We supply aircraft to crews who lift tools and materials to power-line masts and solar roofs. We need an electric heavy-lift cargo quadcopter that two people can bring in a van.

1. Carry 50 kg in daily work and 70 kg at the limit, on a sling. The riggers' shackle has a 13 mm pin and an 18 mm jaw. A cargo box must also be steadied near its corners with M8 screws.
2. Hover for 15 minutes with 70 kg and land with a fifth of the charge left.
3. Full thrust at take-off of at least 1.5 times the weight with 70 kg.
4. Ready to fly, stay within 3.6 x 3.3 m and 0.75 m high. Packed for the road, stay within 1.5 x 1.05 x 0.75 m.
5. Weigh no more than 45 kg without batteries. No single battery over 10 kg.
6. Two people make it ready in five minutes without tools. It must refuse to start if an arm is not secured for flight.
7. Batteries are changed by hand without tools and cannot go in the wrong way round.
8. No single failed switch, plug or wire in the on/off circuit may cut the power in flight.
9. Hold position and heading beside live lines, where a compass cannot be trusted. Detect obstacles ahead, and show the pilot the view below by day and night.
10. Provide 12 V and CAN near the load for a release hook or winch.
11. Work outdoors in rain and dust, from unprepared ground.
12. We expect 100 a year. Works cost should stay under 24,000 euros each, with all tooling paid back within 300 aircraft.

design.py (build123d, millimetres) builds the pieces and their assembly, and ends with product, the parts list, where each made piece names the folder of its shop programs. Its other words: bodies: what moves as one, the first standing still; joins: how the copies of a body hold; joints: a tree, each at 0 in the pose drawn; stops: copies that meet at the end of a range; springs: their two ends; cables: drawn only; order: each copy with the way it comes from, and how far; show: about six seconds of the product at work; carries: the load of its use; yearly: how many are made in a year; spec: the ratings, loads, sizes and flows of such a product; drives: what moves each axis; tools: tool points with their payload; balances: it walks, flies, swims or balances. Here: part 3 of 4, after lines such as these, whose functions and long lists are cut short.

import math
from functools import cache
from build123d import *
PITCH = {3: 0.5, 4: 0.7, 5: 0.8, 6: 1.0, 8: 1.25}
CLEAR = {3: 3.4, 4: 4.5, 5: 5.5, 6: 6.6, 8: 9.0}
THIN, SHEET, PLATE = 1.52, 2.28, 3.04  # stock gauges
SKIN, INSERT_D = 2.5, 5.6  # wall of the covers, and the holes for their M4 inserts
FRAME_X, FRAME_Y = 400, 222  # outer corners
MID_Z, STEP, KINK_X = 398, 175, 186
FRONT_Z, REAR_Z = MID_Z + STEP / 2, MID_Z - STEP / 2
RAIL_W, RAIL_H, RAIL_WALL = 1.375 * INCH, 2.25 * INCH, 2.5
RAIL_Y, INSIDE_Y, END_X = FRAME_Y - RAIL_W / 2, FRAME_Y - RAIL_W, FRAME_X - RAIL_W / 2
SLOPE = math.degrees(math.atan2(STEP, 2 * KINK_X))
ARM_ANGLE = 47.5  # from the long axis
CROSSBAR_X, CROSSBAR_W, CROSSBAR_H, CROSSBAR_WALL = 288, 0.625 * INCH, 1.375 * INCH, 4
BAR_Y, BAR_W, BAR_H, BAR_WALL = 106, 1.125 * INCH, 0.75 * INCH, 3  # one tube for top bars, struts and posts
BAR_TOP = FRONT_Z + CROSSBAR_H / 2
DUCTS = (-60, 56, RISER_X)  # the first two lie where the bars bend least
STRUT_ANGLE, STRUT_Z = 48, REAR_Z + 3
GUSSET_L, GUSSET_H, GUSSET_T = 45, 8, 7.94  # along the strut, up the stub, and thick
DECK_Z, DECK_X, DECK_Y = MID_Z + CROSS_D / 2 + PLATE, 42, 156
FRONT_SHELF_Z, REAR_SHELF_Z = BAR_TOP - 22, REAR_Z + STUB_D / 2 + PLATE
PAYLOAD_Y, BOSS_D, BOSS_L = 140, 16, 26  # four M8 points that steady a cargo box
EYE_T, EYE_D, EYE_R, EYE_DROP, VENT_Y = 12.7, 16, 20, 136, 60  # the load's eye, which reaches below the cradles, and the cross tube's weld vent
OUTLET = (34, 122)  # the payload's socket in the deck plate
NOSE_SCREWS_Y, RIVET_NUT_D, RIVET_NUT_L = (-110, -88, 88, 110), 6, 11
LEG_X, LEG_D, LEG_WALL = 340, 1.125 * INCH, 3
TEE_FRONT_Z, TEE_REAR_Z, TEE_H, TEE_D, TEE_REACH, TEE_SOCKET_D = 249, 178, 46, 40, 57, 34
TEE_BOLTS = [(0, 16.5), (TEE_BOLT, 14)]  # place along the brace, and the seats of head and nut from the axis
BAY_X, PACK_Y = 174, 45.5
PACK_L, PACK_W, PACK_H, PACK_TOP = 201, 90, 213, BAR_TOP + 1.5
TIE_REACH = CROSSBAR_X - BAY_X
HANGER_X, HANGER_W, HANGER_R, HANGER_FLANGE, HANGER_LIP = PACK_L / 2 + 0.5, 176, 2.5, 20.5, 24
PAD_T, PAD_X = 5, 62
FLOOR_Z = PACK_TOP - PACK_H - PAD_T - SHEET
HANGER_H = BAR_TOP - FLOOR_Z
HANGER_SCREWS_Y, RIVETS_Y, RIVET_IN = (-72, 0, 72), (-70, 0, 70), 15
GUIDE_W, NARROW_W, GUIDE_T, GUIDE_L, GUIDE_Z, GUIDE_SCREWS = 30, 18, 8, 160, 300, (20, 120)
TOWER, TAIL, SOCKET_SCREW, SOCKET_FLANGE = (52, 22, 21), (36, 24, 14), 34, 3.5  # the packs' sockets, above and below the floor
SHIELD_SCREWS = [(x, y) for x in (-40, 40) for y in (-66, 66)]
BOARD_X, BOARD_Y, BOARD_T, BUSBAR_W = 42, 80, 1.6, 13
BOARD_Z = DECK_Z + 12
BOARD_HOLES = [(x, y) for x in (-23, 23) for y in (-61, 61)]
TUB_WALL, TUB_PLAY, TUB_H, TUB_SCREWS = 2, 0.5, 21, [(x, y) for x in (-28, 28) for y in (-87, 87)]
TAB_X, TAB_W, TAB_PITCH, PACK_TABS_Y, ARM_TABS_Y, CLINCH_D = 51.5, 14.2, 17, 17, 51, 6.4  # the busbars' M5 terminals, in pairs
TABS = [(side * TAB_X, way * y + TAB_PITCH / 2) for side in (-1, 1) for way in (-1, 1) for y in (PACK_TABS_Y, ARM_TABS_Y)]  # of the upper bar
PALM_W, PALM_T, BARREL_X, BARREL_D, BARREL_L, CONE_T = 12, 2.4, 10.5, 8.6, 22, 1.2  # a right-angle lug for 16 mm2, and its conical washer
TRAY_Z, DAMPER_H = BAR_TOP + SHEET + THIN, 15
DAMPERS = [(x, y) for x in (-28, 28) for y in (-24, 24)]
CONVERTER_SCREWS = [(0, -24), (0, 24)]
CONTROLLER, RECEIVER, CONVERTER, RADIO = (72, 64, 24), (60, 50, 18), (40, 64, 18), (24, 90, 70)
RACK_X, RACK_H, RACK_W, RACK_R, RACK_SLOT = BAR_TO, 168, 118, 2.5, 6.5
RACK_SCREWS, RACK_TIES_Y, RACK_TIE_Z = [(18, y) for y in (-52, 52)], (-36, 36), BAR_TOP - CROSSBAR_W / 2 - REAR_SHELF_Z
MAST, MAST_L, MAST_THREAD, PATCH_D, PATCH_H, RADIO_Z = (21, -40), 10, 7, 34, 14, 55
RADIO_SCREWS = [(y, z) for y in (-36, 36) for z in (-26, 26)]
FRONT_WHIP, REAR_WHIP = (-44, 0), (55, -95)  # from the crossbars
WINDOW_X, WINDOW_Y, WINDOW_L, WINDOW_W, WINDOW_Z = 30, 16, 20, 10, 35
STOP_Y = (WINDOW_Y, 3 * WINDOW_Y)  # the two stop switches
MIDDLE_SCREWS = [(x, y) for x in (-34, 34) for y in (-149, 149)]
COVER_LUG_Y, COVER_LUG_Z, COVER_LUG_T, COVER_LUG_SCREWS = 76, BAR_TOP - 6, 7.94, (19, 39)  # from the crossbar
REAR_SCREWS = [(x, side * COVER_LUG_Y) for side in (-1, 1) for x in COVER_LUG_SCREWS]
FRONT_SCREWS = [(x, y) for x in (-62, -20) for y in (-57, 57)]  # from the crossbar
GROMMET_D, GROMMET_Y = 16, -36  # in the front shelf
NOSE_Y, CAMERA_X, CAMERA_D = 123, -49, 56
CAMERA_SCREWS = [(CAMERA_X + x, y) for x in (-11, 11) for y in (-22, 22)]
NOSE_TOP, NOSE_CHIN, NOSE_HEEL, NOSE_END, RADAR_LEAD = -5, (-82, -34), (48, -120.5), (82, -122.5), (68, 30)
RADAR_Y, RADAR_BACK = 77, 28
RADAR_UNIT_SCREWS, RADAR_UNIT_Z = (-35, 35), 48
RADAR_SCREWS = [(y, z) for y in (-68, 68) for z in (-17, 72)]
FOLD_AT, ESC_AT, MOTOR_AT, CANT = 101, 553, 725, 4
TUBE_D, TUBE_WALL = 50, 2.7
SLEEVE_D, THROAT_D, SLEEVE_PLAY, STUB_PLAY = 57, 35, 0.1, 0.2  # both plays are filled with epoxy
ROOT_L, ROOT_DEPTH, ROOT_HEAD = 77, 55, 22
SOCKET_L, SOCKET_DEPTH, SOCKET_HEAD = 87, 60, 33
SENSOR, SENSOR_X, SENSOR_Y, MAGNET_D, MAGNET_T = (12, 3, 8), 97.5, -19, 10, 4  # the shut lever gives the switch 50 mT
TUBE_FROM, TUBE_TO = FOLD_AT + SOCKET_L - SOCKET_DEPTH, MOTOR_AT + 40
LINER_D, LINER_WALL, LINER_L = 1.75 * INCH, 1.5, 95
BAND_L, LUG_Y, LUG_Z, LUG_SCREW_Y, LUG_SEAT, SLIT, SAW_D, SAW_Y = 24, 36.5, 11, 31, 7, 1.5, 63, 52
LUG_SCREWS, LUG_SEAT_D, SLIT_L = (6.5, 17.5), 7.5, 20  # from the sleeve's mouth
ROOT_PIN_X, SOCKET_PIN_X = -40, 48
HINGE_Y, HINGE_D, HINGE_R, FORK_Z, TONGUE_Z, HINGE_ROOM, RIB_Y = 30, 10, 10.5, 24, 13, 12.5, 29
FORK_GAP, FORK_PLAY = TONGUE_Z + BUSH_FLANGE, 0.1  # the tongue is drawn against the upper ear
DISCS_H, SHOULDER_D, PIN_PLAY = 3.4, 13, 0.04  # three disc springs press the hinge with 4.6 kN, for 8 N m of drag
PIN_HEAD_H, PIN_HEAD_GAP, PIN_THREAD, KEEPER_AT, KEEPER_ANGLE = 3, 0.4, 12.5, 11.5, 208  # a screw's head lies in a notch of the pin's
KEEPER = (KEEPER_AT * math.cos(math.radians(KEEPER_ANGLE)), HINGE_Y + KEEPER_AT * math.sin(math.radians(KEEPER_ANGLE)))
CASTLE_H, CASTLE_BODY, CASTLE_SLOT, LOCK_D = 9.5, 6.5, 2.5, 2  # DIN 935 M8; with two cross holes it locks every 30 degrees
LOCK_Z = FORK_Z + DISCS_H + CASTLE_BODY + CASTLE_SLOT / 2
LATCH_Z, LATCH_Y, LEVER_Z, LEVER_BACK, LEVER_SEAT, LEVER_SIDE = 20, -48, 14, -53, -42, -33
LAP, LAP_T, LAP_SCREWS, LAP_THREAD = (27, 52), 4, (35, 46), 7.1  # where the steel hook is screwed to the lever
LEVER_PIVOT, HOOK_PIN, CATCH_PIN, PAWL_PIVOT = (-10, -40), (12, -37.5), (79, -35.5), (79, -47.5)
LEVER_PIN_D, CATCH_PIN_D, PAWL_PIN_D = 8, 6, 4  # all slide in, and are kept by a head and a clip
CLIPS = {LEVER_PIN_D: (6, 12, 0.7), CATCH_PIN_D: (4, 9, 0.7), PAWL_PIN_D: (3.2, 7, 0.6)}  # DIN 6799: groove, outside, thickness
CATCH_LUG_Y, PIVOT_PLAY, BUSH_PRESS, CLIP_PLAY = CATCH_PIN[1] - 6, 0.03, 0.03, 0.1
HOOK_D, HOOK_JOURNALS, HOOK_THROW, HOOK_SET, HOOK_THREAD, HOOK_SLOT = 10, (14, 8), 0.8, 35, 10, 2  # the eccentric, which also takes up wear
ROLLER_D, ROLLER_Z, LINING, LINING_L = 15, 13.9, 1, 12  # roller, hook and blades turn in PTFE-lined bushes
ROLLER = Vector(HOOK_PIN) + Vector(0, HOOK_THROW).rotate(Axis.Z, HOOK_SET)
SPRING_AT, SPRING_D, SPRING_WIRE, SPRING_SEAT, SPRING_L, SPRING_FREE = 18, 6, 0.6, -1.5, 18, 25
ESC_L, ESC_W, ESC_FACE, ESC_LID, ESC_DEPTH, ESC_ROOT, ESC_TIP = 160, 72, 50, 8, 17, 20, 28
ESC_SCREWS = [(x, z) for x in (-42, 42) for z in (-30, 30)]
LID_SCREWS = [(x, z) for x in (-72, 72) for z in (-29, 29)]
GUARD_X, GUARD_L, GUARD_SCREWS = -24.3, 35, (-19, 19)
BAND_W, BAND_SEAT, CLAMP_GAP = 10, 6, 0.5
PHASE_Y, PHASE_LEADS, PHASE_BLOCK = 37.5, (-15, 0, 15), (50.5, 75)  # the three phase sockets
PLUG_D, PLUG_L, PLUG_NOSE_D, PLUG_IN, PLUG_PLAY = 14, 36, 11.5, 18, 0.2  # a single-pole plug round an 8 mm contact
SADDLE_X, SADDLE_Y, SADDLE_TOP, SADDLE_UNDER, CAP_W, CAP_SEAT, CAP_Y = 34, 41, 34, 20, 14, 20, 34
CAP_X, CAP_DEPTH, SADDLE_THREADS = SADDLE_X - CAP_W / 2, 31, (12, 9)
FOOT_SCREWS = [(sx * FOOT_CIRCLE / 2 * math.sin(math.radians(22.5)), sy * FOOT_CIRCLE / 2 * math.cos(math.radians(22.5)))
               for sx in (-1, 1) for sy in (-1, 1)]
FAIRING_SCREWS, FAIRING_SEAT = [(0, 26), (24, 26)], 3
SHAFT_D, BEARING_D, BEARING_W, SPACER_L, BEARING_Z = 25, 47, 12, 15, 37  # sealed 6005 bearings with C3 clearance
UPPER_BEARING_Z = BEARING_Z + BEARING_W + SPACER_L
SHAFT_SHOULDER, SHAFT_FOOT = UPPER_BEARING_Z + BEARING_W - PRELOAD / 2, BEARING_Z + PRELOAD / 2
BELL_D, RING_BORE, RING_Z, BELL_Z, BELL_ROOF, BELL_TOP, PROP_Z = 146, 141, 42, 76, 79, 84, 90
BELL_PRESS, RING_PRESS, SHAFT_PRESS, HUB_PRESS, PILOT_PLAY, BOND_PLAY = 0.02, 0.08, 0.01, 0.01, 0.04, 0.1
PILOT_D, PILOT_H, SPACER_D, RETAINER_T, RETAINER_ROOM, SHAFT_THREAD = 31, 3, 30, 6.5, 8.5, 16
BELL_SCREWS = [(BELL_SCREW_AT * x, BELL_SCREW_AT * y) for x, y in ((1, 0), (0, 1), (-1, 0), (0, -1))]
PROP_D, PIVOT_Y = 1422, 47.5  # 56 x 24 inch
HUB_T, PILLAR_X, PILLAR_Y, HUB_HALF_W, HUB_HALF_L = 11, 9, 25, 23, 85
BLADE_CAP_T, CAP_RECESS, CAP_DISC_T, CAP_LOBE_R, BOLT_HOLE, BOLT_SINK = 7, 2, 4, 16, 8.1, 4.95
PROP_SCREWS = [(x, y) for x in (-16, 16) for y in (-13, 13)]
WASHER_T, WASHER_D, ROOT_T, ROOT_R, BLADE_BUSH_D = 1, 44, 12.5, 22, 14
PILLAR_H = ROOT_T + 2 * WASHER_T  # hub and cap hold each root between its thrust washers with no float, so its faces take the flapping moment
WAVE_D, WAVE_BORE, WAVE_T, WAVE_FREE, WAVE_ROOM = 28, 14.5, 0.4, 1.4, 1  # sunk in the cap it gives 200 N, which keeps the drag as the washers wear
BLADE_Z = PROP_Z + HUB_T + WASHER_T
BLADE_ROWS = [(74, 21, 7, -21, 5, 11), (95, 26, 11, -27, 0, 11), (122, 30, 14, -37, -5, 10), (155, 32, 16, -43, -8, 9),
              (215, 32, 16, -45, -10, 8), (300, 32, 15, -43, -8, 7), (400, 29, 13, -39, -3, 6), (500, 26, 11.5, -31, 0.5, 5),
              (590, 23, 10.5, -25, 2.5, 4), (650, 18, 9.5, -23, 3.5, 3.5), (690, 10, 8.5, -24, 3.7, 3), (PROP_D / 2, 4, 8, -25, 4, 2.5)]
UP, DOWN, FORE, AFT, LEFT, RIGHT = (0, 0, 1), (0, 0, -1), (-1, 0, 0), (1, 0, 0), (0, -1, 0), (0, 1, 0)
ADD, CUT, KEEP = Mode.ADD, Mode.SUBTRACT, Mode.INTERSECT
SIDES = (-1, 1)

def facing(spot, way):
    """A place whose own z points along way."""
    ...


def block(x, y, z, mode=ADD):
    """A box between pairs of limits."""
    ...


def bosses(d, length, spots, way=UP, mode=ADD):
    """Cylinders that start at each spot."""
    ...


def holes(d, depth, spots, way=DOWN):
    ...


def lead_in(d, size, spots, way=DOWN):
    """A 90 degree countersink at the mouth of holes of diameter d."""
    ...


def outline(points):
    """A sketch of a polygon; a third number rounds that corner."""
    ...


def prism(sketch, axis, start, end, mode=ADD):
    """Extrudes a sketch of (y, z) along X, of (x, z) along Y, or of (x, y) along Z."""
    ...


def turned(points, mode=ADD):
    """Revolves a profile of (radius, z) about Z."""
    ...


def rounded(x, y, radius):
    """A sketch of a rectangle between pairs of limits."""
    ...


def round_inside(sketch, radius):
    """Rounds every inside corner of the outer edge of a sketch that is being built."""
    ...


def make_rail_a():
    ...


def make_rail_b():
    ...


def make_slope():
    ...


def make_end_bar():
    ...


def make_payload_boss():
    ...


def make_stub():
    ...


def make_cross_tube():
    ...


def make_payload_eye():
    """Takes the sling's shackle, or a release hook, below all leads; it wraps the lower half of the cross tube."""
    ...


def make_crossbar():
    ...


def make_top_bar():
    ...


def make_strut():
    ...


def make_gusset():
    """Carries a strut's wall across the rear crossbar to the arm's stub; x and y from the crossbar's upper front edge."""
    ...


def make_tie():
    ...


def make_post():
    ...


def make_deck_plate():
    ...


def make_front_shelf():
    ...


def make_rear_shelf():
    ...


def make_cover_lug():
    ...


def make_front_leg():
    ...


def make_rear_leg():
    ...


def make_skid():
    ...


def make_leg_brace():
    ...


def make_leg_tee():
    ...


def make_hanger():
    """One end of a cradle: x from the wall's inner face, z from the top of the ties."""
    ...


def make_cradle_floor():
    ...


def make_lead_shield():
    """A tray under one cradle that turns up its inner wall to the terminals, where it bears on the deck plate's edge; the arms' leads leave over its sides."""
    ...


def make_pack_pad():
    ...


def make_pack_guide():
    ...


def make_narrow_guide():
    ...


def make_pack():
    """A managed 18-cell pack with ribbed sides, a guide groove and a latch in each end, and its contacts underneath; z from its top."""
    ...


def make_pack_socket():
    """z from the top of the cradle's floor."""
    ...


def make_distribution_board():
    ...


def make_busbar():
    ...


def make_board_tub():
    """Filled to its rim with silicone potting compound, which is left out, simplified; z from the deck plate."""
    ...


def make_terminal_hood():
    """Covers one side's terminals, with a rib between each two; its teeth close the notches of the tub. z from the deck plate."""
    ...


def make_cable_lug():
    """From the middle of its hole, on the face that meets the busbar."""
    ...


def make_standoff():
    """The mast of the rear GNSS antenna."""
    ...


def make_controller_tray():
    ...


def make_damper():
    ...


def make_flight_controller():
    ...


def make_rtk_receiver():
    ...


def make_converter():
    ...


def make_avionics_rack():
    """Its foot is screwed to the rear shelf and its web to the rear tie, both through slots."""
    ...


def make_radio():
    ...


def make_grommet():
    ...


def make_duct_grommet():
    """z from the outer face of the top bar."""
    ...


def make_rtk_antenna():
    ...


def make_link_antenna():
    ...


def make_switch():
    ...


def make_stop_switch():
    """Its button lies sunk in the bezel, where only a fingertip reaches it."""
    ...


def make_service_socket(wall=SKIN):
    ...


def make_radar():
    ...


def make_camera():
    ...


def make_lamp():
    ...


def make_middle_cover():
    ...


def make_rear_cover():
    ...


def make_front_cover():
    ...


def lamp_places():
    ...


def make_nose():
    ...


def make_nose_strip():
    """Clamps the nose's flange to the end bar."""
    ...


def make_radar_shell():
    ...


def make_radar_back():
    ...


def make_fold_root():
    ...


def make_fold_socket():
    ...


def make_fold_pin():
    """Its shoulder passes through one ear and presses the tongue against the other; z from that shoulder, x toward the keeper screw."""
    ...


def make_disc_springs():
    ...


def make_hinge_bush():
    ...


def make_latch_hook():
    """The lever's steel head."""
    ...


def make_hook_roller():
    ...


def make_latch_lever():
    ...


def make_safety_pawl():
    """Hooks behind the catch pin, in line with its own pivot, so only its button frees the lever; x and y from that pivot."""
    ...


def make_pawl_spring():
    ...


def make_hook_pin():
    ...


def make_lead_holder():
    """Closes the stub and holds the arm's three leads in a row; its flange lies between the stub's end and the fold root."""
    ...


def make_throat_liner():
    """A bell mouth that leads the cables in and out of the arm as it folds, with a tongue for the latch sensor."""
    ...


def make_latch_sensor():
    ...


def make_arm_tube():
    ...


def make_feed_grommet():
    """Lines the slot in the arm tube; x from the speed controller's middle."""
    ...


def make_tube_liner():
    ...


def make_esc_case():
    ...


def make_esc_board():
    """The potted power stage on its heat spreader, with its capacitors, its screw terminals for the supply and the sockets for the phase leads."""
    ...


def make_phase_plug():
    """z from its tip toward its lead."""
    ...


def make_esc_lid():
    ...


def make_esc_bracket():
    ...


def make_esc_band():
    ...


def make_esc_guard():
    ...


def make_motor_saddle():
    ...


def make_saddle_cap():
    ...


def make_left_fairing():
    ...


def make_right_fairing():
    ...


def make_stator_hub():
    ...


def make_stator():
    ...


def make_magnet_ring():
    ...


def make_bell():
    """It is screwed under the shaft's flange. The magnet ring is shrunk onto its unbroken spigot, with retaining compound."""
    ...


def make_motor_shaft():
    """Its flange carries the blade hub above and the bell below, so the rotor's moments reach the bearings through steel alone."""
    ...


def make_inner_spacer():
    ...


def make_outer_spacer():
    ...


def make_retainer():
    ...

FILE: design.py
# ---------------------------------------------------------------- propeller: the blades lie along y

def make_blade_hub():
    with BuildPart() as p:
        with BuildSketch():
            SlotOverall(2 * HUB_HALF_L, 2 * HUB_HALF_W, rotation=90)
        extrude(amount=HUB_T)
        prism(rounded((-PILLAR_X, PILLAR_X), (-PILLAR_Y, PILLAR_Y), 1), "Z", HUB_T, HUB_T + PILLAR_H)
        holes(PILOT_D, PILOT_H + 0.5, [(0, 0, 0)], UP)
        holes(CLEAR[6], HUB_T, [(x, y, HUB_T) for x, y in PROP_SCREWS])
        pivots = [(0, side * PIVOT_Y, 0) for side in SIDES]
        holes(BOLT_HOLE, HUB_T, pivots, UP)
        lead_in(BOLT_HOLE, BOLT_SINK, pivots, UP)
        holes(8, 2 * PILLAR_X, [(-PILLAR_X, 0, HUB_T + PILLAR_H / 2)], AFT)
    return p.part


def make_blade_cap():
    pivots = [(0, side * PIVOT_Y, 0) for side in SIDES]
    with BuildPart() as p:
        for radius, height in ((WASHER_D / 2, CAP_DISC_T), (CAP_LOBE_R, BLADE_CAP_T)):
            with BuildSketch() as plan:
                Rectangle(2 * PILLAR_X + 1, 2 * PIVOT_Y)
                with Locations(pivots):
                    Circle(radius)
                round_inside(plan, 10)
            extrude(amount=height)
        prism(rounded((-5, 5), (-30, 30), 4), "Z", BLADE_CAP_T - CAP_RECESS, BLADE_CAP_T, CUT)
        holes(WAVE_D + 1, WAVE_ROOM, pivots, UP)
        holes(BOLT_HOLE, BLADE_CAP_T, pivots, UP)
    return p.part


def make_blade_bush():
    with BuildPart() as p:
        r, top = BLADE_BUSH_D / 2 - 0.03, PILLAR_H + WAVE_ROOM
        turned([(BOLT_HOLE / 2, 0), (r, 0), (r, top - 0.4), (r - 0.4, top), (BOLT_HOLE / 2, top)])
    return p.part


def make_blade_washer():  # of the carbon-filled grade of PTFE
    with BuildPart() as p:
        turned([(BLADE_BUSH_D / 2 + 0.1, 0), (WASHER_D / 2, 0), (WASHER_D / 2, WASHER_T), (BLADE_BUSH_D / 2 + 0.1, WASHER_T)])
    return p.part


def make_wave_washer():
    """Three waves, at their free height about z = 0."""
    rise, angles = (WAVE_FREE - WAVE_T) / 2, [math.radians(a) for a in range(0, 360, 15)]
    with BuildPart() as p:
        rims = [Edge.make_spline([(d / 2 * math.cos(a), d / 2 * math.sin(a), rise * math.cos(3 * a) - WAVE_T / 2) for a in angles], periodic=True) for d in (WAVE_BORE, WAVE_D)]
        add(Solid.extrude(Face.make_surface_from_curves(*rims), (0, 0, WAVE_T)))
    return p.part


def aerofoil(radius, nose, nose_z, tail, tail_z, thick):
    """One section of a blade, from its row."""
    camber = 0 if radius < 100 else 0.035 * (nose - tail)

    def spot(s, side):
        half = thick * 1.3 * math.sqrt(s) * (1 - s) + 0.35 * s
        return (nose + (tail - nose) * s, nose_z + (tail_z - nose_z) * s + 4 * camber * s * (1 - s) + side * half)

    stations = (1, 0.75, 0.5, 0.3, 0.12, 0.03)
    with BuildSketch(Plane.XZ.offset(PIVOT_Y - radius)) as sketch:
        with BuildLine():
            skin = Spline(*[spot(s, 1) for s in stations], spot(0, 0), *[spot(s, -1) for s in reversed(stations)])
            Line(skin @ 1, skin @ 0)
        make_face()
    return sketch.sketch.face()


@cache
def make_clockwise_blade():
    with BuildPart() as p:
        loft([aerofoil(*row) for row in BLADE_ROWS])
        with BuildSketch():
            Circle(ROOT_R)
            add(outline([(-ROOT_R, 0), (ROOT_R, 0), (ROOT_R, 30, 3), (-ROOT_R, 30, 3)]))
        extrude(amount=ROOT_T)
        holes(BLADE_BUSH_D + 2 * LINING + BOND_PLAY, ROOT_T, [(0, 0, ROOT_T)])
    return p.part


def make_anticlockwise_blade():  # mirrored for arms 2 and 4, since a quadcopter needs both hands of blade
    with BuildPart() as p:
        add(make_clockwise_blade())
        mirror(about=Plane.YZ, mode=Mode.REPLACE)
    return p.part


# ---------------------------------------------------------------- standard parts

def cap_screw(d, length):
    """ISO 4762."""
    head, key = {3: (5.5, 2.5), 4: (7, 3), 5: (8.5, 4), 6: (10, 5)}[d]
    with BuildPart() as p:
        turned([(0, -length), (d / 2 - 0.12 * d, -length), (d / 2, 0.12 * d - length), (d / 2, 0), (head / 2, 0), (head / 2, 0.9 * d), (head / 2 - 0.1 * d, d), (0, d)])
        hex_socket(key, d, 0.55 * d)
    return p.part


def button_screw(d, length):
    """ISO 7380."""
    head, key = {3: (5.7, 2), 4: (7.6, 2.5), 5: (9.5, 3)}[d]
    with BuildPart() as p:
        turned([(0, -length), (d / 2 - 0.12 * d, -length), (d / 2, 0.12 * d - length), (d / 2, 0), (head / 2, 0), (head / 2, 0.08 * d),
                (0.45 * head, 0.22 * d), (0.4 * d, 0.55 * d), (0, 0.55 * d)])
        hex_socket(key, 0.55 * d, 0.33 * d)
    return p.part


def countersunk_screw(d, length):
    """ISO 10642."""
    with BuildPart() as p:
        turned([(0, -length), (0.4 * d, -length), (d / 2, 0.1 * d - length), (d / 2, -0.62 * d), (1.12 * d, 0), (0, 0)])
        hex_socket({5: 3, 8: 5}[d], 0, 0.44 * d)
    return p.part


def tapping_screw():
    """ISO 7049, 2.9 x 9.5."""
    with BuildPart() as p:
        turned([(0, -9.5), (0.3, -9.5), (1.45, -7.2), (1.45, 0), (2.75, 0), (2.75, 1.4), (1.8, 2.4), (0, 2.4)])
    return p.part


def magnet():
    with BuildPart() as p:
        bosses(MAGNET_D, MAGNET_T, [(0, 0, 0)])
    return p.part


def rivet_nut():  # the bulge that is set behind the wall is left out
    r = RIVET_NUT_D / 2
    with BuildPart() as p:
        turned([(2.25, 0), (r + 0.5, 0), (r, 0.5), (r, RIVET_NUT_L), (2, RIVET_NUT_L), (2, 4), (2.25, 4)])
    return p.part


def hex_socket(key, top, depth):
    with BuildSketch(mode=Mode.PRIVATE) as hexagon:
        RegularPolygon(key / 2, 6, major_radius=False)
    prism(hexagon.sketch, "Z", top - depth, top, CUT)


def lock_nut(d):
    """ISO 7040."""
    flats, body, height = {5: (8, 4.7, 6.2), 8: (13, 6.8, 9.2)}[d]
    with BuildPart() as p:
        with BuildSketch():
            RegularPolygon(flats / 2, 6, major_radius=False)
        extrude(amount=body)
        turned([(0, body), (0.47 * flats, body), (0.4 * flats, height), (0, height)])
        holes(d, height, [(0, 0, height)])
    return p.part


def castle_nut():
    """DIN 935, M8."""
    with BuildPart() as p:
        with BuildSketch():
            RegularPolygon(6.5, 6, major_radius=False, rotation=30)
        extrude(amount=CASTLE_H)
        with Locations([Pos(0, 0, CASTLE_BODY) * Rot(0, 0, 60 * k) for k in range(3)]):
            Box(20, CASTLE_SLOT, CASTLE_H, align=(Align.CENTER, Align.CENTER, Align.MIN), mode=CUT)
        holes(8, CASTLE_H, [(0, 0, CASTLE_H)])
    return p.part


def clinch_nut():
    """M5."""
    with BuildPart() as p:
        turned([(2.5, -0.9), (CLINCH_D / 2, -0.9), (CLINCH_D / 2, 0), (4.35, 0), (4.35, 2), (2.5, 2)])
    return p.part


def headed_pin(d, grip):
    """A hinge pin with a groove for its clip; z from under its head."""
    (groove, _, t), r, head, start = CLIPS[d], (d - PIVOT_PLAY) / 2, d / 2 + 1.5, -grip - CLIP_PLAY
    end = start - t - 0.05
    with BuildPart() as p:
        turned([(0, 1.5), (head - 0.4, 1.5), (head, 1.1), (head, 0), (r, 0), (r, start), (groove / 2, start), (groove / 2, end), (r, end), (r, end - 1.1),
                (r - 0.4, end - 1.5), (0, end - 1.5)])
    return p.part


def clip(d):
    """DIN 6799, for a pin of diameter d; it is open toward +y."""
    groove, outside, t = CLIPS[d]
    with BuildPart() as p:
        turned([(groove / 2, 0), (outside / 2, 0), (outside / 2, t), (groove / 2, t)])
        block((-0.42 * groove, 0.42 * groove), (0, outside), (0, t), CUT)
    return p.part


def lined_bush(d, press=BUSH_PRESS):
    """ISO 3547."""
    return ring(d, d + 2 * LINING + press, 0, LINING_L)


def ring(bore, outside, low, high):
    """Washers, inserts, spring pins and the rings of a bearing."""
    with BuildPart() as p:
        turned([(bore / 2, low), (outside / 2, low), (outside / 2, high), (bore / 2, high)])
    return p.part


def rivet(grip):
    with BuildPart() as p:
        turned([(0, 2.4), (2.2, 1.7), (3.5, 0), (2, 0), (2, -grip), (3.5, -grip), (2.2, -grip - 1.7), (0, -grip - 2.4)])
    return p.part


# ---------------------------------------------------------------- places

CORNERS = [(-1, -1), (-1, 1), (1, 1), (1, -1)]  # arms 1 to 4: front near, front far, rear far, rear near
HANDS = [sx * sy for sx, sy in CORNERS]  # 1: the rotor turns clockwise, and the fold pin lies on the arm's left
LEVEL, TEE_Z = {-1: FRONT_Z, 1: REAR_Z}, {-1: TEE_FRONT_Z, 1: TEE_REAR_Z}
ACROSS, UPRIGHT = Rot(0, 0, 90), Rot(0, -90, 0)
ARMS = [Pos(sx * FRAME_X, sy * FRAME_Y, LEVEL[sx]) * Rot(0, 0, sy * (90 - sx * (90 - ARM_ANGLE))) for sx, sy in CORNERS]
HANDED = [arm * Rot(90 - 90 * hand, 0, 0) for arm, hand in zip(ARMS, HANDS)]  # two of the fold joints are fitted upside down
FOLDS = [arm * Pos(FOLD_AT, 0, 0) for arm in HANDED]
ESCS = [arm * Rot(180 + CANT, 0, 0) * Pos(ESC_AT, 0, 0) for arm in ARMS]  # on the right of every arm
# Each rotor is canted so that its thrust adds to its own reaction torque, and neighbours cancel. With one sense of cant on all four arms
# the aircraft could not hold its heading, so the clockwise pair (arms 1 and 3) is the mirror of its neighbours
MOTORS = [arm * Rot(-hand * CANT, 0, 0) * Pos(MOTOR_AT, 0, 0) for arm, hand in zip(ARMS, HANDS)]
PIVOTS = [motor * Rot(0, 0, 90 - 90 * side) * Pos(0, PIVOT_Y, 0) for motor in MOTORS for side in (1, -1)]
TEES = [Pos(sx * LEG_X, sy * RAIL_Y, TEE_Z[sx]) * Rot(0, 0, 90 + 90 * sy) for sx, sy in CORNERS]
HANGERS = [Pos(bay * BAY_X + side * HANGER_X, 0, BAR_TOP) * Rot(0, 0, 90 - 90 * side) for bay in SIDES for side in (-bay, bay)]  # inner, outer
GUIDES = [hanger * Location(Plane((0, y, GUIDE_Z - BAR_TOP), x_dir=UP, z_dir=FORE)) for hanger in HANGERS for y in (-PACK_Y, PACK_Y)]
SOCKETS = [Pos(sx * BAY_X, sy * PACK_Y, FLOOR_Z + SHEET) for sx, sy in CORNERS]
BUSBARS = [Pos(0, 0, BOARD_Z + BOARD_T), Pos(0, 0, BOARD_Z - PLATE) * Rot(0, 0, 180)]  # plus, minus
LUGS = [bar * Pos(x, y, 0) * Rot(0, 0, 180 * (x < 0)) for bar in BUSBARS for x, y in TABS]  # their barrels point down, between the bays
HALVES = [Rot(0, 0, 90 - 90 * side) for side in SIDES]  # front, rear
SHIELDS = [half * Pos(BAY_X, 0, FLOOR_Z) for half in HALVES]
SHIELD_FEET = [shield * Pos(x, y, 0) for shield in SHIELDS for x, y in SHIELD_SCREWS]
KEYED = [fold * Pos(0, HINGE_Y, 0) * Rot(0, 0, KEEPER_ANGLE) for fold in FOLDS]  # x toward the keeper screw
PAWLS = [fold * Pos(PAWL_PIVOT) for fold in FOLDS]
FRONT, REAR = Pos(-CROSSBAR_X, 0, 0), Pos(CROSSBAR_X, 0, 0)
RACK, RADAR = Pos(RACK_X, 0, REAR_SHELF_Z), Pos(-LEG_X, 0, TEE_FRONT_Z)
NOSE = Pos(-FRAME_X, 0, FRONT_Z - RAIL_H / 2)
CONTROLLER_Z, PANEL_Z = TRAY_Z + DAMPER_H, BAR_TOP + WINDOW_Z - SKIN
COVER_FEET = [(x, y, DECK_Z) for x, y in MIDDLE_SCREWS] + [(x - CROSSBAR_X, y, FRONT_SHELF_Z) for x, y in FRONT_SCREWS]
LUG_FEET = [(CROSSBAR_X + x, y, COVER_LUG_Z) for x, y in REAR_SCREWS]
WHIPS = [facing((FRONT_WHIP[0] - CROSSBAR_X, FRONT_WHIP[1], FRONT_SHELF_Z - PLATE), DOWN), Pos(REAR_WHIP[0] + CROSSBAR_X, REAR_WHIP[1], REAR_SHELF_Z)]
PATCHES = [Pos(0, 0, CONTROLLER_Z + CONTROLLER[2] + RECEIVER[2]), RACK * Pos(*MAST, RACK_H + MAST_L)]  # both above the frame and the packs
PILLAR_TOP = PROP_Z + HUB_T + PILLAR_H


def each(shape, places):
    return [place * shape for place in places]


if __name__ == "__main__":
    m3x6, m3x12, m4x8, m4x10, m4x16 = button_screw(3, 6), cap_screw(3, 12), button_screw(4, 8), button_screw(4, 10), cap_screw(4, 16)
    insert, cross_pin = ring(4, INSERT_D, -8, 0), ring(2.4, 4, 0, 6)
    assembly = Compound(children=[
        *each(make_rail_a(), [Pos(s * KINK_X, RAIL_Y, LEVEL[s]) * Rot(0, 90 + 90 * s, 0) for s in SIDES]),  # Far rail
        *each(make_rail_b(), [Pos(s * KINK_X, -RAIL_Y, LEVEL[s]) * Rot(0, 90 + 90 * s, 0) for s in SIDES]),  # Near rail
        *each(make_slope(), [Pos(0, s * RAIL_Y, MID_Z) * Rot(0, SLOPE, 0) for s in SIDES]),  # Sloping rail
        *each(make_end_bar(), [Pos(s * END_X, 0, LEVEL[s]) * Rot(0, 0, -90 * s) for s in SIDES]),  # End bar
        *each(make_payload_boss(), [Pos(sx * END_X, sy * PAYLOAD_Y, LEVEL[sx] - RAIL_H / 2) for sx, sy in CORNERS]),  # Payload boss
        *each(make_stub(), HANDED),  # Arm stub
        Pos(0, 0, MID_Z) * ACROSS * make_cross_tube(),  # Cross tube-1
        Pos(0, EYE_T / 2, MID_Z) * Rot(90, 0, 0) * make_payload_eye(),  # Payload eye-1
        *each(make_crossbar(), [Pos(s * CROSSBAR_X, 0, LEVEL[s]) * ACROSS for s in SIDES]),  # Crossbar
        *each(make_top_bar(), [Pos(0, s * BAR_Y, BAR_TOP - BAR_H / 2) for s in SIDES]),  # Top bar
        *each(make_strut(), [Pos(CROSSBAR_X - CROSSBAR_W / 2, s * BAR_Y, STRUT_Z) * Rot(0, 0, 180) * Rot(0, -STRUT_ANGLE, 0) for s in SIDES]),  # Strut
        *each(make_gusset(), [Pos(CROSSBAR_X - CROSSBAR_W / 2, s * BAR_Y + w * (BAR_W - GUSSET_T) / 2, REAR_Z + CROSSBAR_H / 2) * Rot(90, 0, 0) for s in SIDES for w in SIDES]),  # Gusset
        *each(make_tie(), [Pos(x, 0, BAR_TOP - CROSSBAR_W / 2) * ACROSS for x in (TIE_REACH - BAY_X, BAY_X - TIE_REACH, CROSSBAR_X)]),  # Tie
        *each(make_post(), [Pos(0, s * BAR_Y, DECK_Z) * UPRIGHT for s in SIDES]),  # Post
        Pos(0, 0, DECK_Z) * make_deck_plate(),  # Deck plate-1
        FRONT * Pos(0, 0, FRONT_SHELF_Z) * make_front_shelf(),  # Front shelf-1
        REAR * Pos(0, 0, REAR_SHELF_Z) * make_rear_shelf(),  # Rear shelf-1
        *each(make_cover_lug(), [REAR * Pos(0, s * COVER_LUG_Y, COVER_LUG_Z) for s in SIDES]),  # Cover lug
        *each(make_front_leg(), [tee * UPRIGHT for tee in TEES[:2]]),  # Front leg
        *each(make_rear_leg(), [tee * UPRIGHT for tee in TEES[2:]]),  # Rear leg
        *each(make_skid(), [Pos(0, s * RAIL_Y, 0) for s in SIDES]),  # Skid
        *each(make_leg_brace(), [Pos(s * LEG_X, 0, TEE_Z[s]) * ACROSS * Rot(90, 0, 0) for s in SIDES]),  # Leg brace
        *each(make_leg_tee(), TEES),  # Leg tee
        *each(button_screw(5, 40), [tee * facing((-h * seat, y, 0), (-h, 0, 0)) for tee, h in zip(TEES, HANDS) for y, seat in TEE_BOLTS[:1]]),  # Leg bolt
        *each(button_screw(5, 35), [tee * facing((-h * seat, y, 0), (-h, 0, 0)) for tee, h in zip(TEES, HANDS) for y, seat in TEE_BOLTS[1:]]),  # Brace bolt
        *each(lock_nut(5), [tee * facing((h * seat, y, 0), (h, 0, 0)) for tee, h in zip(TEES, HANDS) for y, seat in TEE_BOLTS]),  # Leg nut
        *each(make_duct_grommet(), [Pos(x, s * BAR_Y, BAR_TOP - BAR_H) * Rot(180, 0, 0) for x in DUCTS for s in SIDES]),  # Duct grommet
        *each(make_hanger(), HANGERS),  # Hanger
        *each(make_cradle_floor(), [Pos(s * BAY_X, 0, FLOOR_Z) for s in SIDES]),  # Cradle floor
        *each(rivet(2 * SHEET), [hanger * Pos(-RIVET_IN, y, SHEET - HANGER_H) for hanger in HANGERS for y in RIVETS_Y]),  # Cradle rivet
        *each(make_pack_pad(), [Pos(bay * BAY_X + s * PAD_X, 0, FLOOR_Z + SHEET) for bay in SIDES for s in SIDES]),  # Pack pad
        *each(make_pack_guide(), GUIDES[:2] + GUIDES[6:]),  # Pack guide
        *each(make_narrow_guide(), GUIDES[2:6]),  # Narrow guide
        *each(m4x10, [guide * facing((x, 0, -SHEET), DOWN) for guide in GUIDES for x in GUIDE_SCREWS]),  # Guide screw
        *each(make_pack_socket(), SOCKETS),  # Pack socket
        *each(m3x6, [socket * facing((s * SOCKET_SCREW, 0, -SHEET), DOWN) for socket in SOCKETS for s in SIDES]),  # Socket screw
        *each(m4x10, [h * Pos(TIE_REACH - HANGER_X, y, SHEET + THIN * (1 - k % 2)) for k, h in enumerate(HANGERS) for y in HANGER_SCREWS_Y]),  # Hanger screw
        *each(make_lead_shield(), SHIELDS),  # Lead shield
        *each(insert, SHIELD_FEET),  # Shield insert
        *each(m4x10, [foot * Pos(0, 0, SHEET) for foot in SHIELD_FEET]),  # Shield screw
        *each(make_pack(), [Pos(sx * BAY_X, sy * PACK_Y, PACK_TOP) for sx, sy in CORNERS]),  # Battery pack
        Pos(0, 0, BOARD_Z) * make_distribution_board(),  # Distribution board-1
        *each(make_busbar(), BUSBARS),  # Busbar
        *each(clinch_nut(), [lug * Pos(0, 0, PLATE) for lug in LUGS]),  # Terminal nut
        *each(make_cable_lug(), LUGS),  # Cable lug
        *each(ring(5.3, 11, -CONE_T, 0), [lug * Pos(0, 0, -PALM_T) for lug in LUGS]),  # Terminal washer
        *each(cap_screw(5, 10), [lug * facing((0, 0, -PALM_T - CONE_T), DOWN) for lug in LUGS]),  # Terminal screw
        *each(make_terminal_hood(), [half * Pos(0, 0, DECK_Z) for half in HALVES]),  # Terminal hood
        Pos(0, 0, DECK_Z) * make_board_tub(),  # Board tub-1
        *each(button_screw(3, 8), [Pos(x, y, DECK_Z + 4) for x, y in TUB_SCREWS]),  # Tub screw
        facing((*OUTLET, DECK_Z), DOWN) * Rot(0, 0, 90) * make_service_socket(PLATE),  # Payload socket-1
        *each(tapping_screw(), [Pos(x, y, BOARD_Z + BOARD_T) for x, y in BOARD_HOLES]),  # Board screw
        Pos(0, 0, TRAY_Z) * make_controller_tray(),  # Controller tray-1
        Pos(0, 0, TRAY_Z - THIN - CONVERTER[2]) * make_converter(),  # Converter-1
        *each(make_damper(), [Pos(x, y, TRAY_Z) for x, y in DAMPERS]),  # Damper
        *each(m3x6, [Pos(x, y, TRAY_Z) for x, y in CONVERTER_SCREWS] + [facing((x, y, TRAY_Z - THIN), DOWN) for x, y in DAMPERS]),  # Tray screw
        Pos(0, 0, CONTROLLER_Z) * make_flight_controller(),  # Flight controller-1
        Pos(0, 0, CONTROLLER_Z + CONTROLLER[2]) * make_rtk_receiver(),  # RTK receiver-1
        RACK * make_avionics_rack(),  # Avionics rack-1
        RACK * Pos(SHEET, 0, RADIO_Z) * make_radio(),  # Radio-1
        *each(m3x6, [RACK * facing((0, y, RADIO_Z + z), FORE) for y, z in RADIO_SCREWS]),  # Radio screw
        *each(m4x8, [RACK * Pos(x, y, SHEET) for x, y in RACK_SCREWS] + [RACK * facing((SHEET, y, RACK_TIE_Z), AFT) for y in RACK_TIES_Y]),  # Rack screw
        RACK * Pos(*MAST, RACK_H) * make_standoff(),  # Standoff-1
        RACK * facing((*MAST, RACK_H - SHEET), DOWN) * m4x8,  # RTK screw-1
        FRONT * Pos(-WINDOW_X, GROMMET_Y, FRONT_SHELF_Z) * make_grommet(),  # Grommet-1
        *each(make_rtk_antenna(), PATCHES),  # RTK antenna
        *each(make_link_antenna(), WHIPS),  # Link antenna
        *each(m4x10, [whip * facing((0, 0, -PLATE), DOWN) for whip in WHIPS]),  # Antenna screw
        Pos(0, 0, BAR_TOP) * make_middle_cover(),  # Middle cover-1
        REAR * Pos(0, 0, BAR_TOP) * make_rear_cover(),  # Rear cover-1
        FRONT * Pos(0, 0, BAR_TOP) * make_front_cover(),  # Front cover-1
        *each(insert, [facing(foot, DOWN) for foot in COVER_FEET + LUG_FEET]),  # Cover insert
        *each(m4x10, [facing((x, y, z - PLATE), DOWN) for x, y, z in COVER_FEET]),  # Cover screw
        *each(button_screw(4, 16), [facing((x, y, z - COVER_LUG_T), DOWN) for x, y, z in LUG_FEET]),  # Lug screw
        REAR * Pos(WINDOW_X, -WINDOW_Y, PANEL_Z) * make_switch(),  # Power switch-1
        *each(make_stop_switch(), [REAR * Pos(WINDOW_X, y, PANEL_Z) for y in STOP_Y]),  # Stop switch
        *each(make_service_socket(), [FRONT * Pos(-WINDOW_X, s * WINDOW_Y, PANEL_Z) for s in SIDES]),  # Service socket
        NOSE * make_nose(),  # Nose-1
        NOSE * Pos(CAMERA_X, 0, NOSE_TOP - SKIN) * make_camera(),  # Camera-1
        *each(button_screw(3, 8), [NOSE * Pos(x, y, NOSE_TOP) for x, y in CAMERA_SCREWS]),  # Camera screw
        *each(make_lamp(), [NOSE * place for place in lamp_places()]),  # Lamp
        NOSE * Pos(RAIL_W / 2, 0, -SKIN) * make_nose_strip(),  # Nose strip-1
        *each(rivet_nut(), [NOSE * Pos(RAIL_W / 2, y, 0) for y in NOSE_SCREWS_Y]),  # Nose nut
        *each(button_screw(4, 16), [NOSE * facing((RAIL_W / 2, y, -SKIN - PLATE), DOWN) for y in NOSE_SCREWS_Y]),  # Nose screw
        RADAR * make_radar_shell(),  # Radar shell-1
        RADAR * make_radar_back(),  # Radar back-1
        RADAR * Pos(RADAR_BACK - SKIN, 0, RADAR_UNIT_Z) * make_radar(),  # Radar-1
        *each(button_screw(3, 8), [RADAR * facing((RADAR_BACK, y, RADAR_UNIT_Z), AFT) for y in RADAR_UNIT_SCREWS]),  # Radar screw
        *each(insert, [RADAR * facing((0, y, z), AFT) for y, z in RADAR_SCREWS]),  # Shell insert
        *each(m4x16, [RADAR * facing((8, y, z), AFT) for y, z in RADAR_SCREWS]),  # Shell screw
        *each(make_fold_root(), FOLDS),  # Fold root
        *each(make_fold_socket(), FOLDS),  # Fold socket
        *each(m4x16, [fold * facing((x - ROOT_L, LUG_SCREW_Y, -LUG_SEAT), DOWN) for fold in FOLDS for x in LUG_SCREWS]),  # Root screw
        *each(m4x16, [fold * facing((SOCKET_L - x, LUG_SCREW_Y, -LUG_SEAT), DOWN) for fold in FOLDS for x in LUG_SCREWS]),  # Sleeve screw
        *each(cross_pin, [fold * facing((ROOT_PIN_X, 0, s * SLEEVE_D / 2), (0, 0, -s)) for fold in FOLDS for s in SIDES]),  # Root pin
        *each(cross_pin, [fold * facing((SOCKET_PIN_X, 0, s * SLEEVE_D / 2), (0, 0, -s)) for fold in FOLDS for s in SIDES]),  # Sleeve pin
        *each(make_hinge_bush(), [fold * facing((0, HINGE_Y, s * TONGUE_Z), (0, 0, s)) for fold in FOLDS for s in SIDES]),  # Hinge bush
        *each(make_fold_pin(), [key * Pos(0, 0, -FORK_GAP) * Rot(180, 0, 0) for key in KEYED]),  # Fold pin
        *each(cap_screw(4, 8), [fold * facing((*KEEPER, -FORK_Z), DOWN) for fold in FOLDS]),  # Keeper screw
        *each(make_disc_springs(), [fold * Pos(0, HINGE_Y, FORK_Z) for fold in FOLDS]),  # Fold washer
        *each(castle_nut(), [key * Pos(0, 0, FORK_Z + DISCS_H) for key in KEYED]),  # Fold nut
        *each(ring(1.2, LOCK_D, -7, 7), [key * facing((0, 0, LOCK_Z), AFT) for key in KEYED]),  # Lock pin
        *each(make_latch_lever(), FOLDS),  # Latch lever
        *each(make_latch_hook(), FOLDS),  # Latch hook
        *each(m4x10, [fold * facing((x, LEVER_SEAT + LAP_T, 0), RIGHT) for fold in FOLDS for x in LAP_SCREWS]),  # Lever screw
        *each(lined_bush(LEVER_PIN_D), [fold * facing((*LEVER_PIVOT, s * LEVER_Z), (0, 0, -s)) for fold in FOLDS for s in SIDES]),  # Lever bush
        *each(headed_pin(LEVER_PIN_D, 2 * LATCH_Z), [fold * Pos(*LEVER_PIVOT, LATCH_Z) for fold in FOLDS]),  # Lever pin
        *each(clip(LEVER_PIN_D), [fold * Pos(*LEVER_PIVOT, -LATCH_Z - CLIP_PLAY) * Rot(0, 180, 0) for fold in FOLDS]),  # Lever clip
        *each(make_hook_pin(), [fold * Pos(HOOK_PIN) * Rot(0, 0, HOOK_SET) for fold in FOLDS]),  # Hook pin
        *each(make_hook_roller(), [fold * Pos(ROLLER) for fold in FOLDS]),  # Hook roller
        *each(lined_bush(HOOK_D), [fold * Pos(ROLLER) * facing((0, 0, s * ROLLER_Z), (0, 0, -s)) for fold in FOLDS for s in SIDES]),  # Roller bush
        *each(ring(5.3, 15, -1.2, 0), [fold * Pos(*HOOK_PIN, -LATCH_Z) for fold in FOLDS]),  # Hook washer
        *each(button_screw(5, 10), [fold * facing((*HOOK_PIN, -LATCH_Z - 1.2), DOWN) for fold in FOLDS]),  # Hook screw
        *each(headed_pin(CATCH_PIN_D, 2 * LATCH_Z), [fold * Pos(*CATCH_PIN, LATCH_Z) for fold in FOLDS]),  # Catch pin

        *each(clip(CATCH_PIN_D), [fold * Pos(*CATCH_PIN, -LATCH_Z - CLIP_PLAY) * Rot(0, 180, 0) for fold in FOLDS]),  # Catch clip
        *each(make_safety_pawl(), PAWLS),  # Safety pawl
        *each(headed_pin(PAWL_PIN_D, 2 * LEVER_Z), [pawl * Pos(0, 0, LEVER_Z) for pawl in PAWLS]),  # Pawl pin
        *each(clip(PAWL_PIN_D), [pawl * Pos(0, 0, -LEVER_Z - CLIP_PLAY) * Rot(0, 180, 0) for pawl in PAWLS]),  # Pawl clip
        *each(make_pawl_spring(), [pawl * facing((SPRING_AT, SPRING_SEAT, 0), RIGHT) for pawl in PAWLS]),  # Pawl spring
        *each(magnet(), [fold * facing((SENSOR_X, -TUBE_D / 2 - 0.2 - MAGNET_T, 0), RIGHT) for fold in FOLDS]),  # Latch magnet
        *each(make_latch_sensor(), [fold * Pos(SENSOR_X, SENSOR_Y, 0) for fold in FOLDS]),  # Latch sensor
        *each(make_throat_liner(), FOLDS),  # Throat liner
        *each(make_lead_holder(), FOLDS),  # Lead holder
        *each(make_arm_tube(), ARMS),  # Arm tube
        *each(make_tube_liner(), [arm * Pos(x, 0, 0) for arm in ARMS for x in (TUBE_FROM, TUBE_TO - LINER_L)]),  # Tube liner
        *each(make_feed_grommet(), ESCS),  # Feed grommet
        *each(make_esc_case(), ESCS),  # ESC case
        *each(make_esc_board(), ESCS),  # ESC power stage
        *each(make_esc_lid(), ESCS),  # ESC lid
        *each(make_phase_plug(), [esc * facing((PHASE_BLOCK[1] - PLUG_IN, PHASE_Y, z), AFT) for esc in ESCS for z in PHASE_LEADS]),  # Phase plug
        *each(m3x12, [esc * facing((x, ESC_FACE - ESC_LID + 3, z), LEFT) for esc in ESCS for x, z in LID_SCREWS]),  # Lid screw
        *each(make_esc_guard(), ESCS),  # ESC guard
        *each(m3x12, [esc * facing((GUARD_X, ESC_FACE + ESC_TIP + 7, z), RIGHT) for esc in ESCS for z in GUARD_SCREWS]),  # Guard screw
        *each(make_esc_bracket(), ESCS),  # ESC bracket
        *each(make_esc_band(), ESCS),  # ESC band
        *each(cap_screw(4, 65), [esc * facing((x, -BAND_SEAT, z), LEFT) for esc in ESCS for x, z in ESC_SCREWS]),  # Band screw
        *each(make_motor_saddle(), MOTORS),  # Motor saddle
        *each(make_saddle_cap(), [motor * Pos(s * CAP_X, 0, 0) for motor in MOTORS for s in SIDES]),  # Saddle cap
        *each(cap_screw(5, 30), [motor * facing((sx * CAP_X, sy * CAP_Y, -CAP_SEAT), DOWN) for motor in MOTORS for sx in SIDES for sy in SIDES]),  # Saddle screw
        *each(button_screw(5, 8), [motor * facing((-hand * CAP_X, 0, -CAP_DEPTH), DOWN) for motor, hand in zip(MOTORS, HANDS)]),  # Twist screw
        *each(make_left_fairing(), MOTORS),  # Left fairing
        *each(make_right_fairing(), MOTORS),  # Right fairing
        *each(m4x10, [m * facing((x, s * (SADDLE_Y + FAIRING_SEAT), z), (0, s, 0)) for m in MOTORS for s in SIDES for x, z in FAIRING_SCREWS]),  # Fairing screw
        *each(make_stator_hub(), MOTORS),  # Stator hub
        *each(cap_screw(6, 25), [motor * facing((x, y, SADDLE_UNDER), DOWN) for motor in MOTORS for x, y in FOOT_SCREWS]),  # Foot screw
        *each(make_stator(), MOTORS),  # Stator
        *each(ring(32.2, BEARING_D, 0, BEARING_W), [motor * Pos(0, 0, z) for motor in MOTORS for z in (UPPER_BEARING_Z, BEARING_Z)]),  # Bearing outer ring
        *each(ring(SHAFT_D, 32, 0, BEARING_W), [motor * Pos(0, 0, z) for motor in MOTORS for z in (SHAFT_SHOULDER - BEARING_W, SHAFT_FOOT)]),  # Bearing inner ring
        *each(make_outer_spacer(), [motor * Pos(0, 0, BEARING_Z + BEARING_W) for motor in MOTORS]),  # Outer spacer
        *each(make_inner_spacer(), [motor * Pos(0, 0, SHAFT_FOOT + BEARING_W) for motor in MOTORS]),  # Inner spacer
        *each(make_bell(), MOTORS),  # Motor bell
        *each(make_magnet_ring(), MOTORS),  # Magnet ring
        *each(make_motor_shaft(), MOTORS),  # Motor shaft
        *each(countersunk_screw(5, 10), [motor * facing((x, y, BELL_ROOF), DOWN) for motor in MOTORS for x, y in BELL_SCREWS]),  # Bell screw
        *each(make_retainer(), [motor * Pos(0, 0, SHAFT_FOOT - RETAINER_T) for motor in MOTORS]),  # Retainer
        *each(countersunk_screw(8, 20), [motor * facing((0, 0, SHAFT_FOOT - RETAINER_T), DOWN) for motor in MOTORS]),  # Retainer screw
        *each(make_blade_hub(), [motor * Pos(0, 0, PROP_Z) for motor in MOTORS]),  # Blade hub
        *each(cap_screw(6, 20), [motor * Pos(x, y, PROP_Z + HUB_T) for motor in MOTORS for x, y in PROP_SCREWS]),  # Hub screw
        *each(make_blade_cap(), [motor * Pos(0, 0, PILLAR_TOP) for motor in MOTORS]),  # Blade cap
        *each(countersunk_screw(8, 50), [pivot * facing((0, 0, PROP_Z), DOWN) for pivot in PIVOTS]),  # Blade bolt
        *each(lock_nut(8), [pivot * Pos(0, 0, PILLAR_TOP + BLADE_CAP_T) for pivot in PIVOTS]),  # Blade nut
        *each(make_blade_bush(), [pivot * Pos(0, 0, PROP_Z + HUB_T) for pivot in PIVOTS]),  # Blade bush
        *each(make_blade_washer(), [pivot * Pos(0, 0, z) for pivot in PIVOTS for z in (BLADE_Z - WASHER_T, BLADE_Z + ROOT_T)]),  # Blade washer
        *each(make_wave_washer(), [pivot * Pos(0, 0, PILLAR_TOP + WAVE_ROOM / 2) for pivot in PIVOTS]),  # Wave washer
        *each(lined_bush(BLADE_BUSH_D, 0), [pivot * Pos(0, 0, BLADE_Z + (ROOT_T - LINING_L) / 2) for pivot in PIVOTS]),  # Blade liner
        *each(make_clockwise_blade(), [pivot * Pos(0, 0, BLADE_Z) for k, pivot in enumerate(PIVOTS) if HANDS[k // 2] > 0]),  # Clockwise blade
        *each(make_anticlockwise_blade(), [pivot * Pos(0, 0, BLADE_Z) for k, pivot in enumerate(PIVOTS) if HANDS[k // 2] < 0]),  # Anticlockwise blade
    ])


# ---------------------------------------------------------------- the product

def at(place, spot=(0, 0, 0)):
    return [round(v, 3) for v in (place * Pos(spot)).position]


def along(place, way):
    return [round(v, 5) for v in ((place * Pos(way)).position - place.position).normalized()]


def some(name, *numbers):
    return [f"{name}-{n}" for n in numbers]


def lot(name, count, k=0):
    """The k-th lot of count copies of a piece."""
    return some(name, *range(k * count + 1, (k + 1) * count + 1))


def put(copies, way=None, travel=40):
    step = {"put": [copies] if isinstance(copies, str) else copies}
    return step if way is None else {**step, "from": list(way), "travel": travel}


def group(name, *steps):
    return {"group": name, "steps": list(steps)}


def made(name, material, finish):
    return {name: {"folder": name.lower().replace(" ", "_"), "material": material, "finish": finish}}


def thread(d, start, way, depth, male=False):
    return {"male": male, "d": d, "pitch": PITCH[d], "from": list(start), "to": [s + depth * w for s, w in zip(start, way)]}


def unit(name, finish, grams, threads=(), **more):
    return {"bought": name, "finish": finish, "grams": grams, **({"threads": list(threads)} if threads else {}), **more}


AL, AL_HARD, AL_SHEET = "aluminium 6061-T6", "aluminium 7075-T6", "aluminium 5052-H32"
PAINT, ANODISED, NYLON, ORANGE, CARBON = "#1c1c1c paint", "#202022 anodised", "#1e1e1e plastic", "#f2600c paint", "#262626 plastic"
MOTOR = "frameless brushless outrunner motor 134x25, 36 slots, 42 magnets, 45 rpm/V, 10.9 kW"
MADE = [
    (AL, PAINT, ["Far rail", "Near rail", "Sloping rail", "End bar", "Payload boss", "Arm stub", "Cross tube", "Crossbar", "Top bar", "Strut", "Tie",
                 "Post", "Front leg", "Rear leg", "Skid", "Leg brace"]),
    (AL_SHEET, PAINT, ["Deck plate", "Front shelf", "Rear shelf", "Cover lug", "Gusset", "Payload eye"]),
    (AL_SHEET, ANODISED, ["Hanger", "Cradle floor", "Controller tray", "Avionics rack", "Nose strip"]),
    (AL, ANODISED, ["ESC case", "Motor saddle", "Motor bell"]),
    (AL, "aluminium", ["Tube liner", "Stator hub", "Outer spacer"]),
    (AL_HARD, ANODISED, ["Fold root", "Fold socket", "Latch lever", "Safety pawl", "Saddle cap", "Blade hub", "Blade cap"]),
    ("stainless steel 303", "stainless steel", ["Inner spacer", "Retainer", "Blade bush"]),
    ("stainless steel 420", "blackened steel", ["Fold pin", "Hook pin", "Hook roller", "Latch hook", "Motor shaft"]),
    ("PA6-GF30", NYLON, ["ESC bracket", "Left fairing", "Right fairing"]), ("PC-ABS", NYLON, ["Lead shield"]),
    ("PA12", NYLON, ["Leg tee", "ESC lid", "ESC guard", "ESC band", "Board tub", "Terminal hood", "Lead holder", "Throat liner"]),
    ("PC-ABS", ORANGE, ["Middle cover", "Rear cover", "Nose"]), ("PA12", ORANGE, ["Front cover", "Radar shell", "Radar back"]),
    ("acetal (POM)", NYLON, ["Pack guide", "Narrow guide"]), ("PTFE", NYLON, ["Blade washer"]), ("stainless steel 304", "stainless steel", ["Pawl spring"]),
    ("rubber EPDM", "black rubber", ["Pack pad"]), ("copper", PAINT, ["Busbar"]), ("FR4", "green plastic", ["Distribution board"]),
]
# Every screw that has no lock nut goes in with medium thread-locker, or with one made for plastics near the covers
STANDARD = {
    "ISO4762 M3x12": ["Lid screw", "Guard screw"], "ISO4762 M4x8": ["Keeper screw"], "ISO4762 M4x16": ["Shell screw", "Root screw", "Sleeve screw"],
    "ISO4762 M4x65": ["Band screw"], "ISO4762 M5x10": ["Terminal screw"], "ISO4762 M5x30": ["Saddle screw"], "ISO4762 M6x20": ["Hub screw"],
    "ISO4762 M6x25": ["Foot screw"], "ISO7380 M3x6": ["Tray screw", "Radio screw", "Socket screw"], "ISO7380 M3x8": ["Tub screw", "Camera screw", "Radar screw"],
    "ISO7380 M4x8": ["Rack screw", "RTK screw"],
    "ISO7380 M4x10": ["Hanger screw", "Antenna screw", "Cover screw", "Fairing screw", "Guide screw", "Shield screw", "Lever screw"],
    "ISO7380 M4x16": ["Nose screw", "Lug screw"], "ISO7380 M5x8": ["Twist screw"], "ISO7380 M5x10": ["Hook screw"], "ISO7380 M5x35": ["Brace bolt"],
    "ISO7380 M5x40": ["Leg bolt"], "ISO10642 M5x10": ["Bell screw"], "ISO10642 M8x20": ["Retainer screw"], "ISO10642 M8x50": ["Blade bolt"],
    "ISO7040 M5": ["Leg nut"], "ISO7040 M8": ["Blade nut"], "CLINCH M5": ["Terminal nut"], "TAPPING 2.9x9.5": ["Board screw"], "RIVET 4x4.56": ["Cradle rivet"],
    "DIN6799 6": ["Lever clip"], "DIN6799 4": ["Catch clip"], "DIN6799 3.2": ["Pawl clip"],
}
PIECES = {name: about for material, finish, names in MADE for n in names for name, about in made(n, material, finish).items()}
PIECES |= {name: {"bought": size, "finish": "blackened steel"} for size, names in STANDARD.items() for name in names}
PIECES |= {name: unit(f"hardened and ground stainless hinge pin {d}x{grip} with a head and a clip groove", "blackened steel", grams, material="stainless steel 420")
           for name, d, grip, grams in (("Lever pin", LEVER_PIN_D, 2 * LATCH_Z, 17), ("Catch pin", CATCH_PIN_D, 2 * LATCH_Z, 10), ("Pawl pin", PAWL_PIN_D, 2 * LEVER_Z, 3))}
PIECES |= {name: unit(f"PTFE-lined bronze plain bush ISO 3547 {d}x{d + 2 * LINING}x{LINING_L}", "bronze", grams, material="phosphor bronze")
           for name, d, grams in (("Lever bush", LEVER_PIN_D, 2.7), ("Roller bush", HOOK_D, 3.3), ("Blade liner", BLADE_BUSH_D, 4.5))}
PIECES |= dict.fromkeys(["Cover insert", "Shell insert", "Shield insert"],
                        unit("knurled brass heat-set insert M4x8 for a 5.6 hole", "brass", 1, [thread(4, (0, 0, 0), DOWN, 8)], material="brass C360"))
PIECES |= dict.fromkeys(["Root pin", "Sleeve pin"], unit("spring pin ISO 8752 4x6", "blackened steel", 0.4, material="spring steel"))
PIECES |= {
    "Nose nut": unit("blind rivet nut M4x11 with a small countersunk head", "zinc steel", 1.3, [thread(4, (0, 0, 4), UP, RIVET_NUT_L - 4)], material="mild steel S235"),
    "Duct grommet": unit("oblong rubber grommet for a 32x18 slot in 3 mm sheet", "black rubber", 1, material="rubber EPDM"),
    "Feed grommet": unit("rubber edge strip for a 2.7 mm wall, 100 long", "black rubber", 1, material="rubber EPDM"),
    "Bearing outer ring": {"bought": "BEARING 6005"}, "Bearing inner ring": {"bought": "BEARING 6005"}, "Latch magnet": {"bought": "MAGNET 10x4"},
    "Fold washer": unit("three nested disc springs DIN 2093 A20, 20x10.2x1.1", "blackened steel", 6, material="spring steel"),
    "Fold nut": unit("castle nut DIN 935 M8", "blackened steel", 6, [thread(8, (0, 0, 0), UP, CASTLE_H)], material="steel C45"),
    "Lock pin": unit("spring pin ISO 8752 2x14", "blackened steel", 0.2, material="spring steel"),
    "Hook washer": unit("large washer ISO 7093 M5", "blackened steel", 1.5, material="mild steel S235"),
    "Wave washer": unit("three-wave spring washer 14.5x28x0.4, 1.4 high", "stainless steel", 1.4, material="stainless spring steel 301", flexible=True),
    "Battery pack": unit("managed lithium battery pack 18S 66.6 V 30 Ah 200 A with fuse, precharge, protection, thermistor and latches", "#2b2b2b plastic", 8110),
    "Pack socket": unit("finger-safe blind-mate battery socket 2 x 200 A, floating 1 mm, with sprung power, enable and CAN contacts", NYLON, 60,
                        [thread(3, (s * SOCKET_SCREW, 0, 0), UP, SOCKET_FLANGE) for s in SIDES]),
    "Cable lug": unit("tinned right-angle crimp lug 16 mm2 for M5, with its barrel sleeved", "zinc steel", 8, material="copper"),
    "Terminal washer": unit("conical spring washer DIN 6796 M5, pressed flat", "zinc steel", 0.7, material="spring steel"),
    "Phase plug": unit("single-pole latching plug 200 A with an 8 mm gold-plated contact, for 10 mm2", NYLON, 14),
    "Latch sensor": unit("potted Hall switch 5 V, 20 mT", NYLON, 1),
    "Standoff": unit("aluminium standoff M4x10 male-female", "aluminium", 1.2, [thread(4, (0, 0, MAST_L), UP, MAST_THREAD, True), thread(4, (0, 0, 0), UP, MAST_THREAD)],
                     material=AL),
    # Four of these carry 245 g at 16 Hz, half the rotors' speed in hover
    "Damper": unit("silicone gel damper 12x15 M3 male-female, 0.6 N/mm", "black rubber", 3, [thread(3, (0, 0, DAMPER_H), UP, 5, True), thread(3, (0, 0, 0), UP, 5.5)]),
    "Grommet": unit("rubber grommet 11 mm, for a 16 mm hole in 3 mm plate", "black rubber", 1, material="rubber EPDM"),
    "Converter": unit("DC-DC converter 36-90 V to 12 V 8 A with input fuse", "aluminium", 110,
                      [thread(3, (x, y, CONVERTER[2]), DOWN, 6) for x, y in CONVERTER_SCREWS]),
    "Flight controller": unit("flight controller 12 V 5 W with redundant inertial sensors, barometer and compass", "#3a3f46 paint", 150,
                              [thread(3, (x, y, 0), UP, 6) for x, y in DAMPERS]),
    "RTK receiver": unit("dual-antenna RTK receiver 12 V 2 W", "#30507a paint", 70),
    "Radio": unit("data and video radio 2.4/5.8 GHz 12 V 12 W", "aluminium", 190, [thread(3, (0, y, z), AFT, 6) for y, z in RADIO_SCREWS]),
    "RTK antenna": unit("multi-band GNSS patch antenna", NYLON, 22, [thread(4, (0, 0, 0), UP, 9)]),
    "Link antenna": unit("rod antenna 2.4/5.8 GHz", NYLON, 20, [thread(4, (0, 0, 0), UP, 9)]),
    "Power switch": unit("sealed snap-in rocker switch for a 20x10 hole, 24 V 3 A", NYLON, 6),
    "Stop switch": unit("sealed snap-in stop switch with a sunk latching button, a break and a make contact, for a 20x10 hole, 24 V 3 A", NYLON, 6),
    "Service socket": unit("sealed snap-in service socket for a 20x10 hole, 12 V and CAN", NYLON, 6),
    "Payload socket": unit("sealed snap-in socket for a 20x10 hole in 3 mm plate, 12 V and CAN", NYLON, 6),
    "Camera": unit("dome camera 12 V 3 W with two lamp outputs", "#383838 plastic", 160,
                   [thread(3, (x - CAMERA_X, y, 0), DOWN, 7) for x, y in CAMERA_SCREWS]),
    "Lamp": unit("LED flood lamp module 12 V 3 W", "clear", 30),
    "Radar": unit("millimetre-wave obstacle radar 12 V 3 W", NYLON, 220, [thread(3, (0, y, 0), FORE, 8) for y in RADAR_UNIT_SCREWS]),
    "Hinge bush": unit("flanged bronze bush 10x12x12", "bronze", 4, material="phosphor bronze"),
    "Arm tube": unit("carbon fibre tube 50x44.6x637, cut and drilled", CARBON, 370),
    "ESC power stage": unit("sensorless motor driver board 18S 200 A with CAN and a switch input, potted", "#1d4a2c plastic", 300),
    "Stator": unit(MOTOR, "copper", 1350),
    "Magnet ring": unit(MOTOR, ANODISED, 500),
    "Clockwise blade": unit("carbon folding propeller blade 56x24 CW", CARBON, 300),
    "Anticlockwise blade": unit("carbon folding propeller blade 56x24 CCW", CARBON, 300),
}
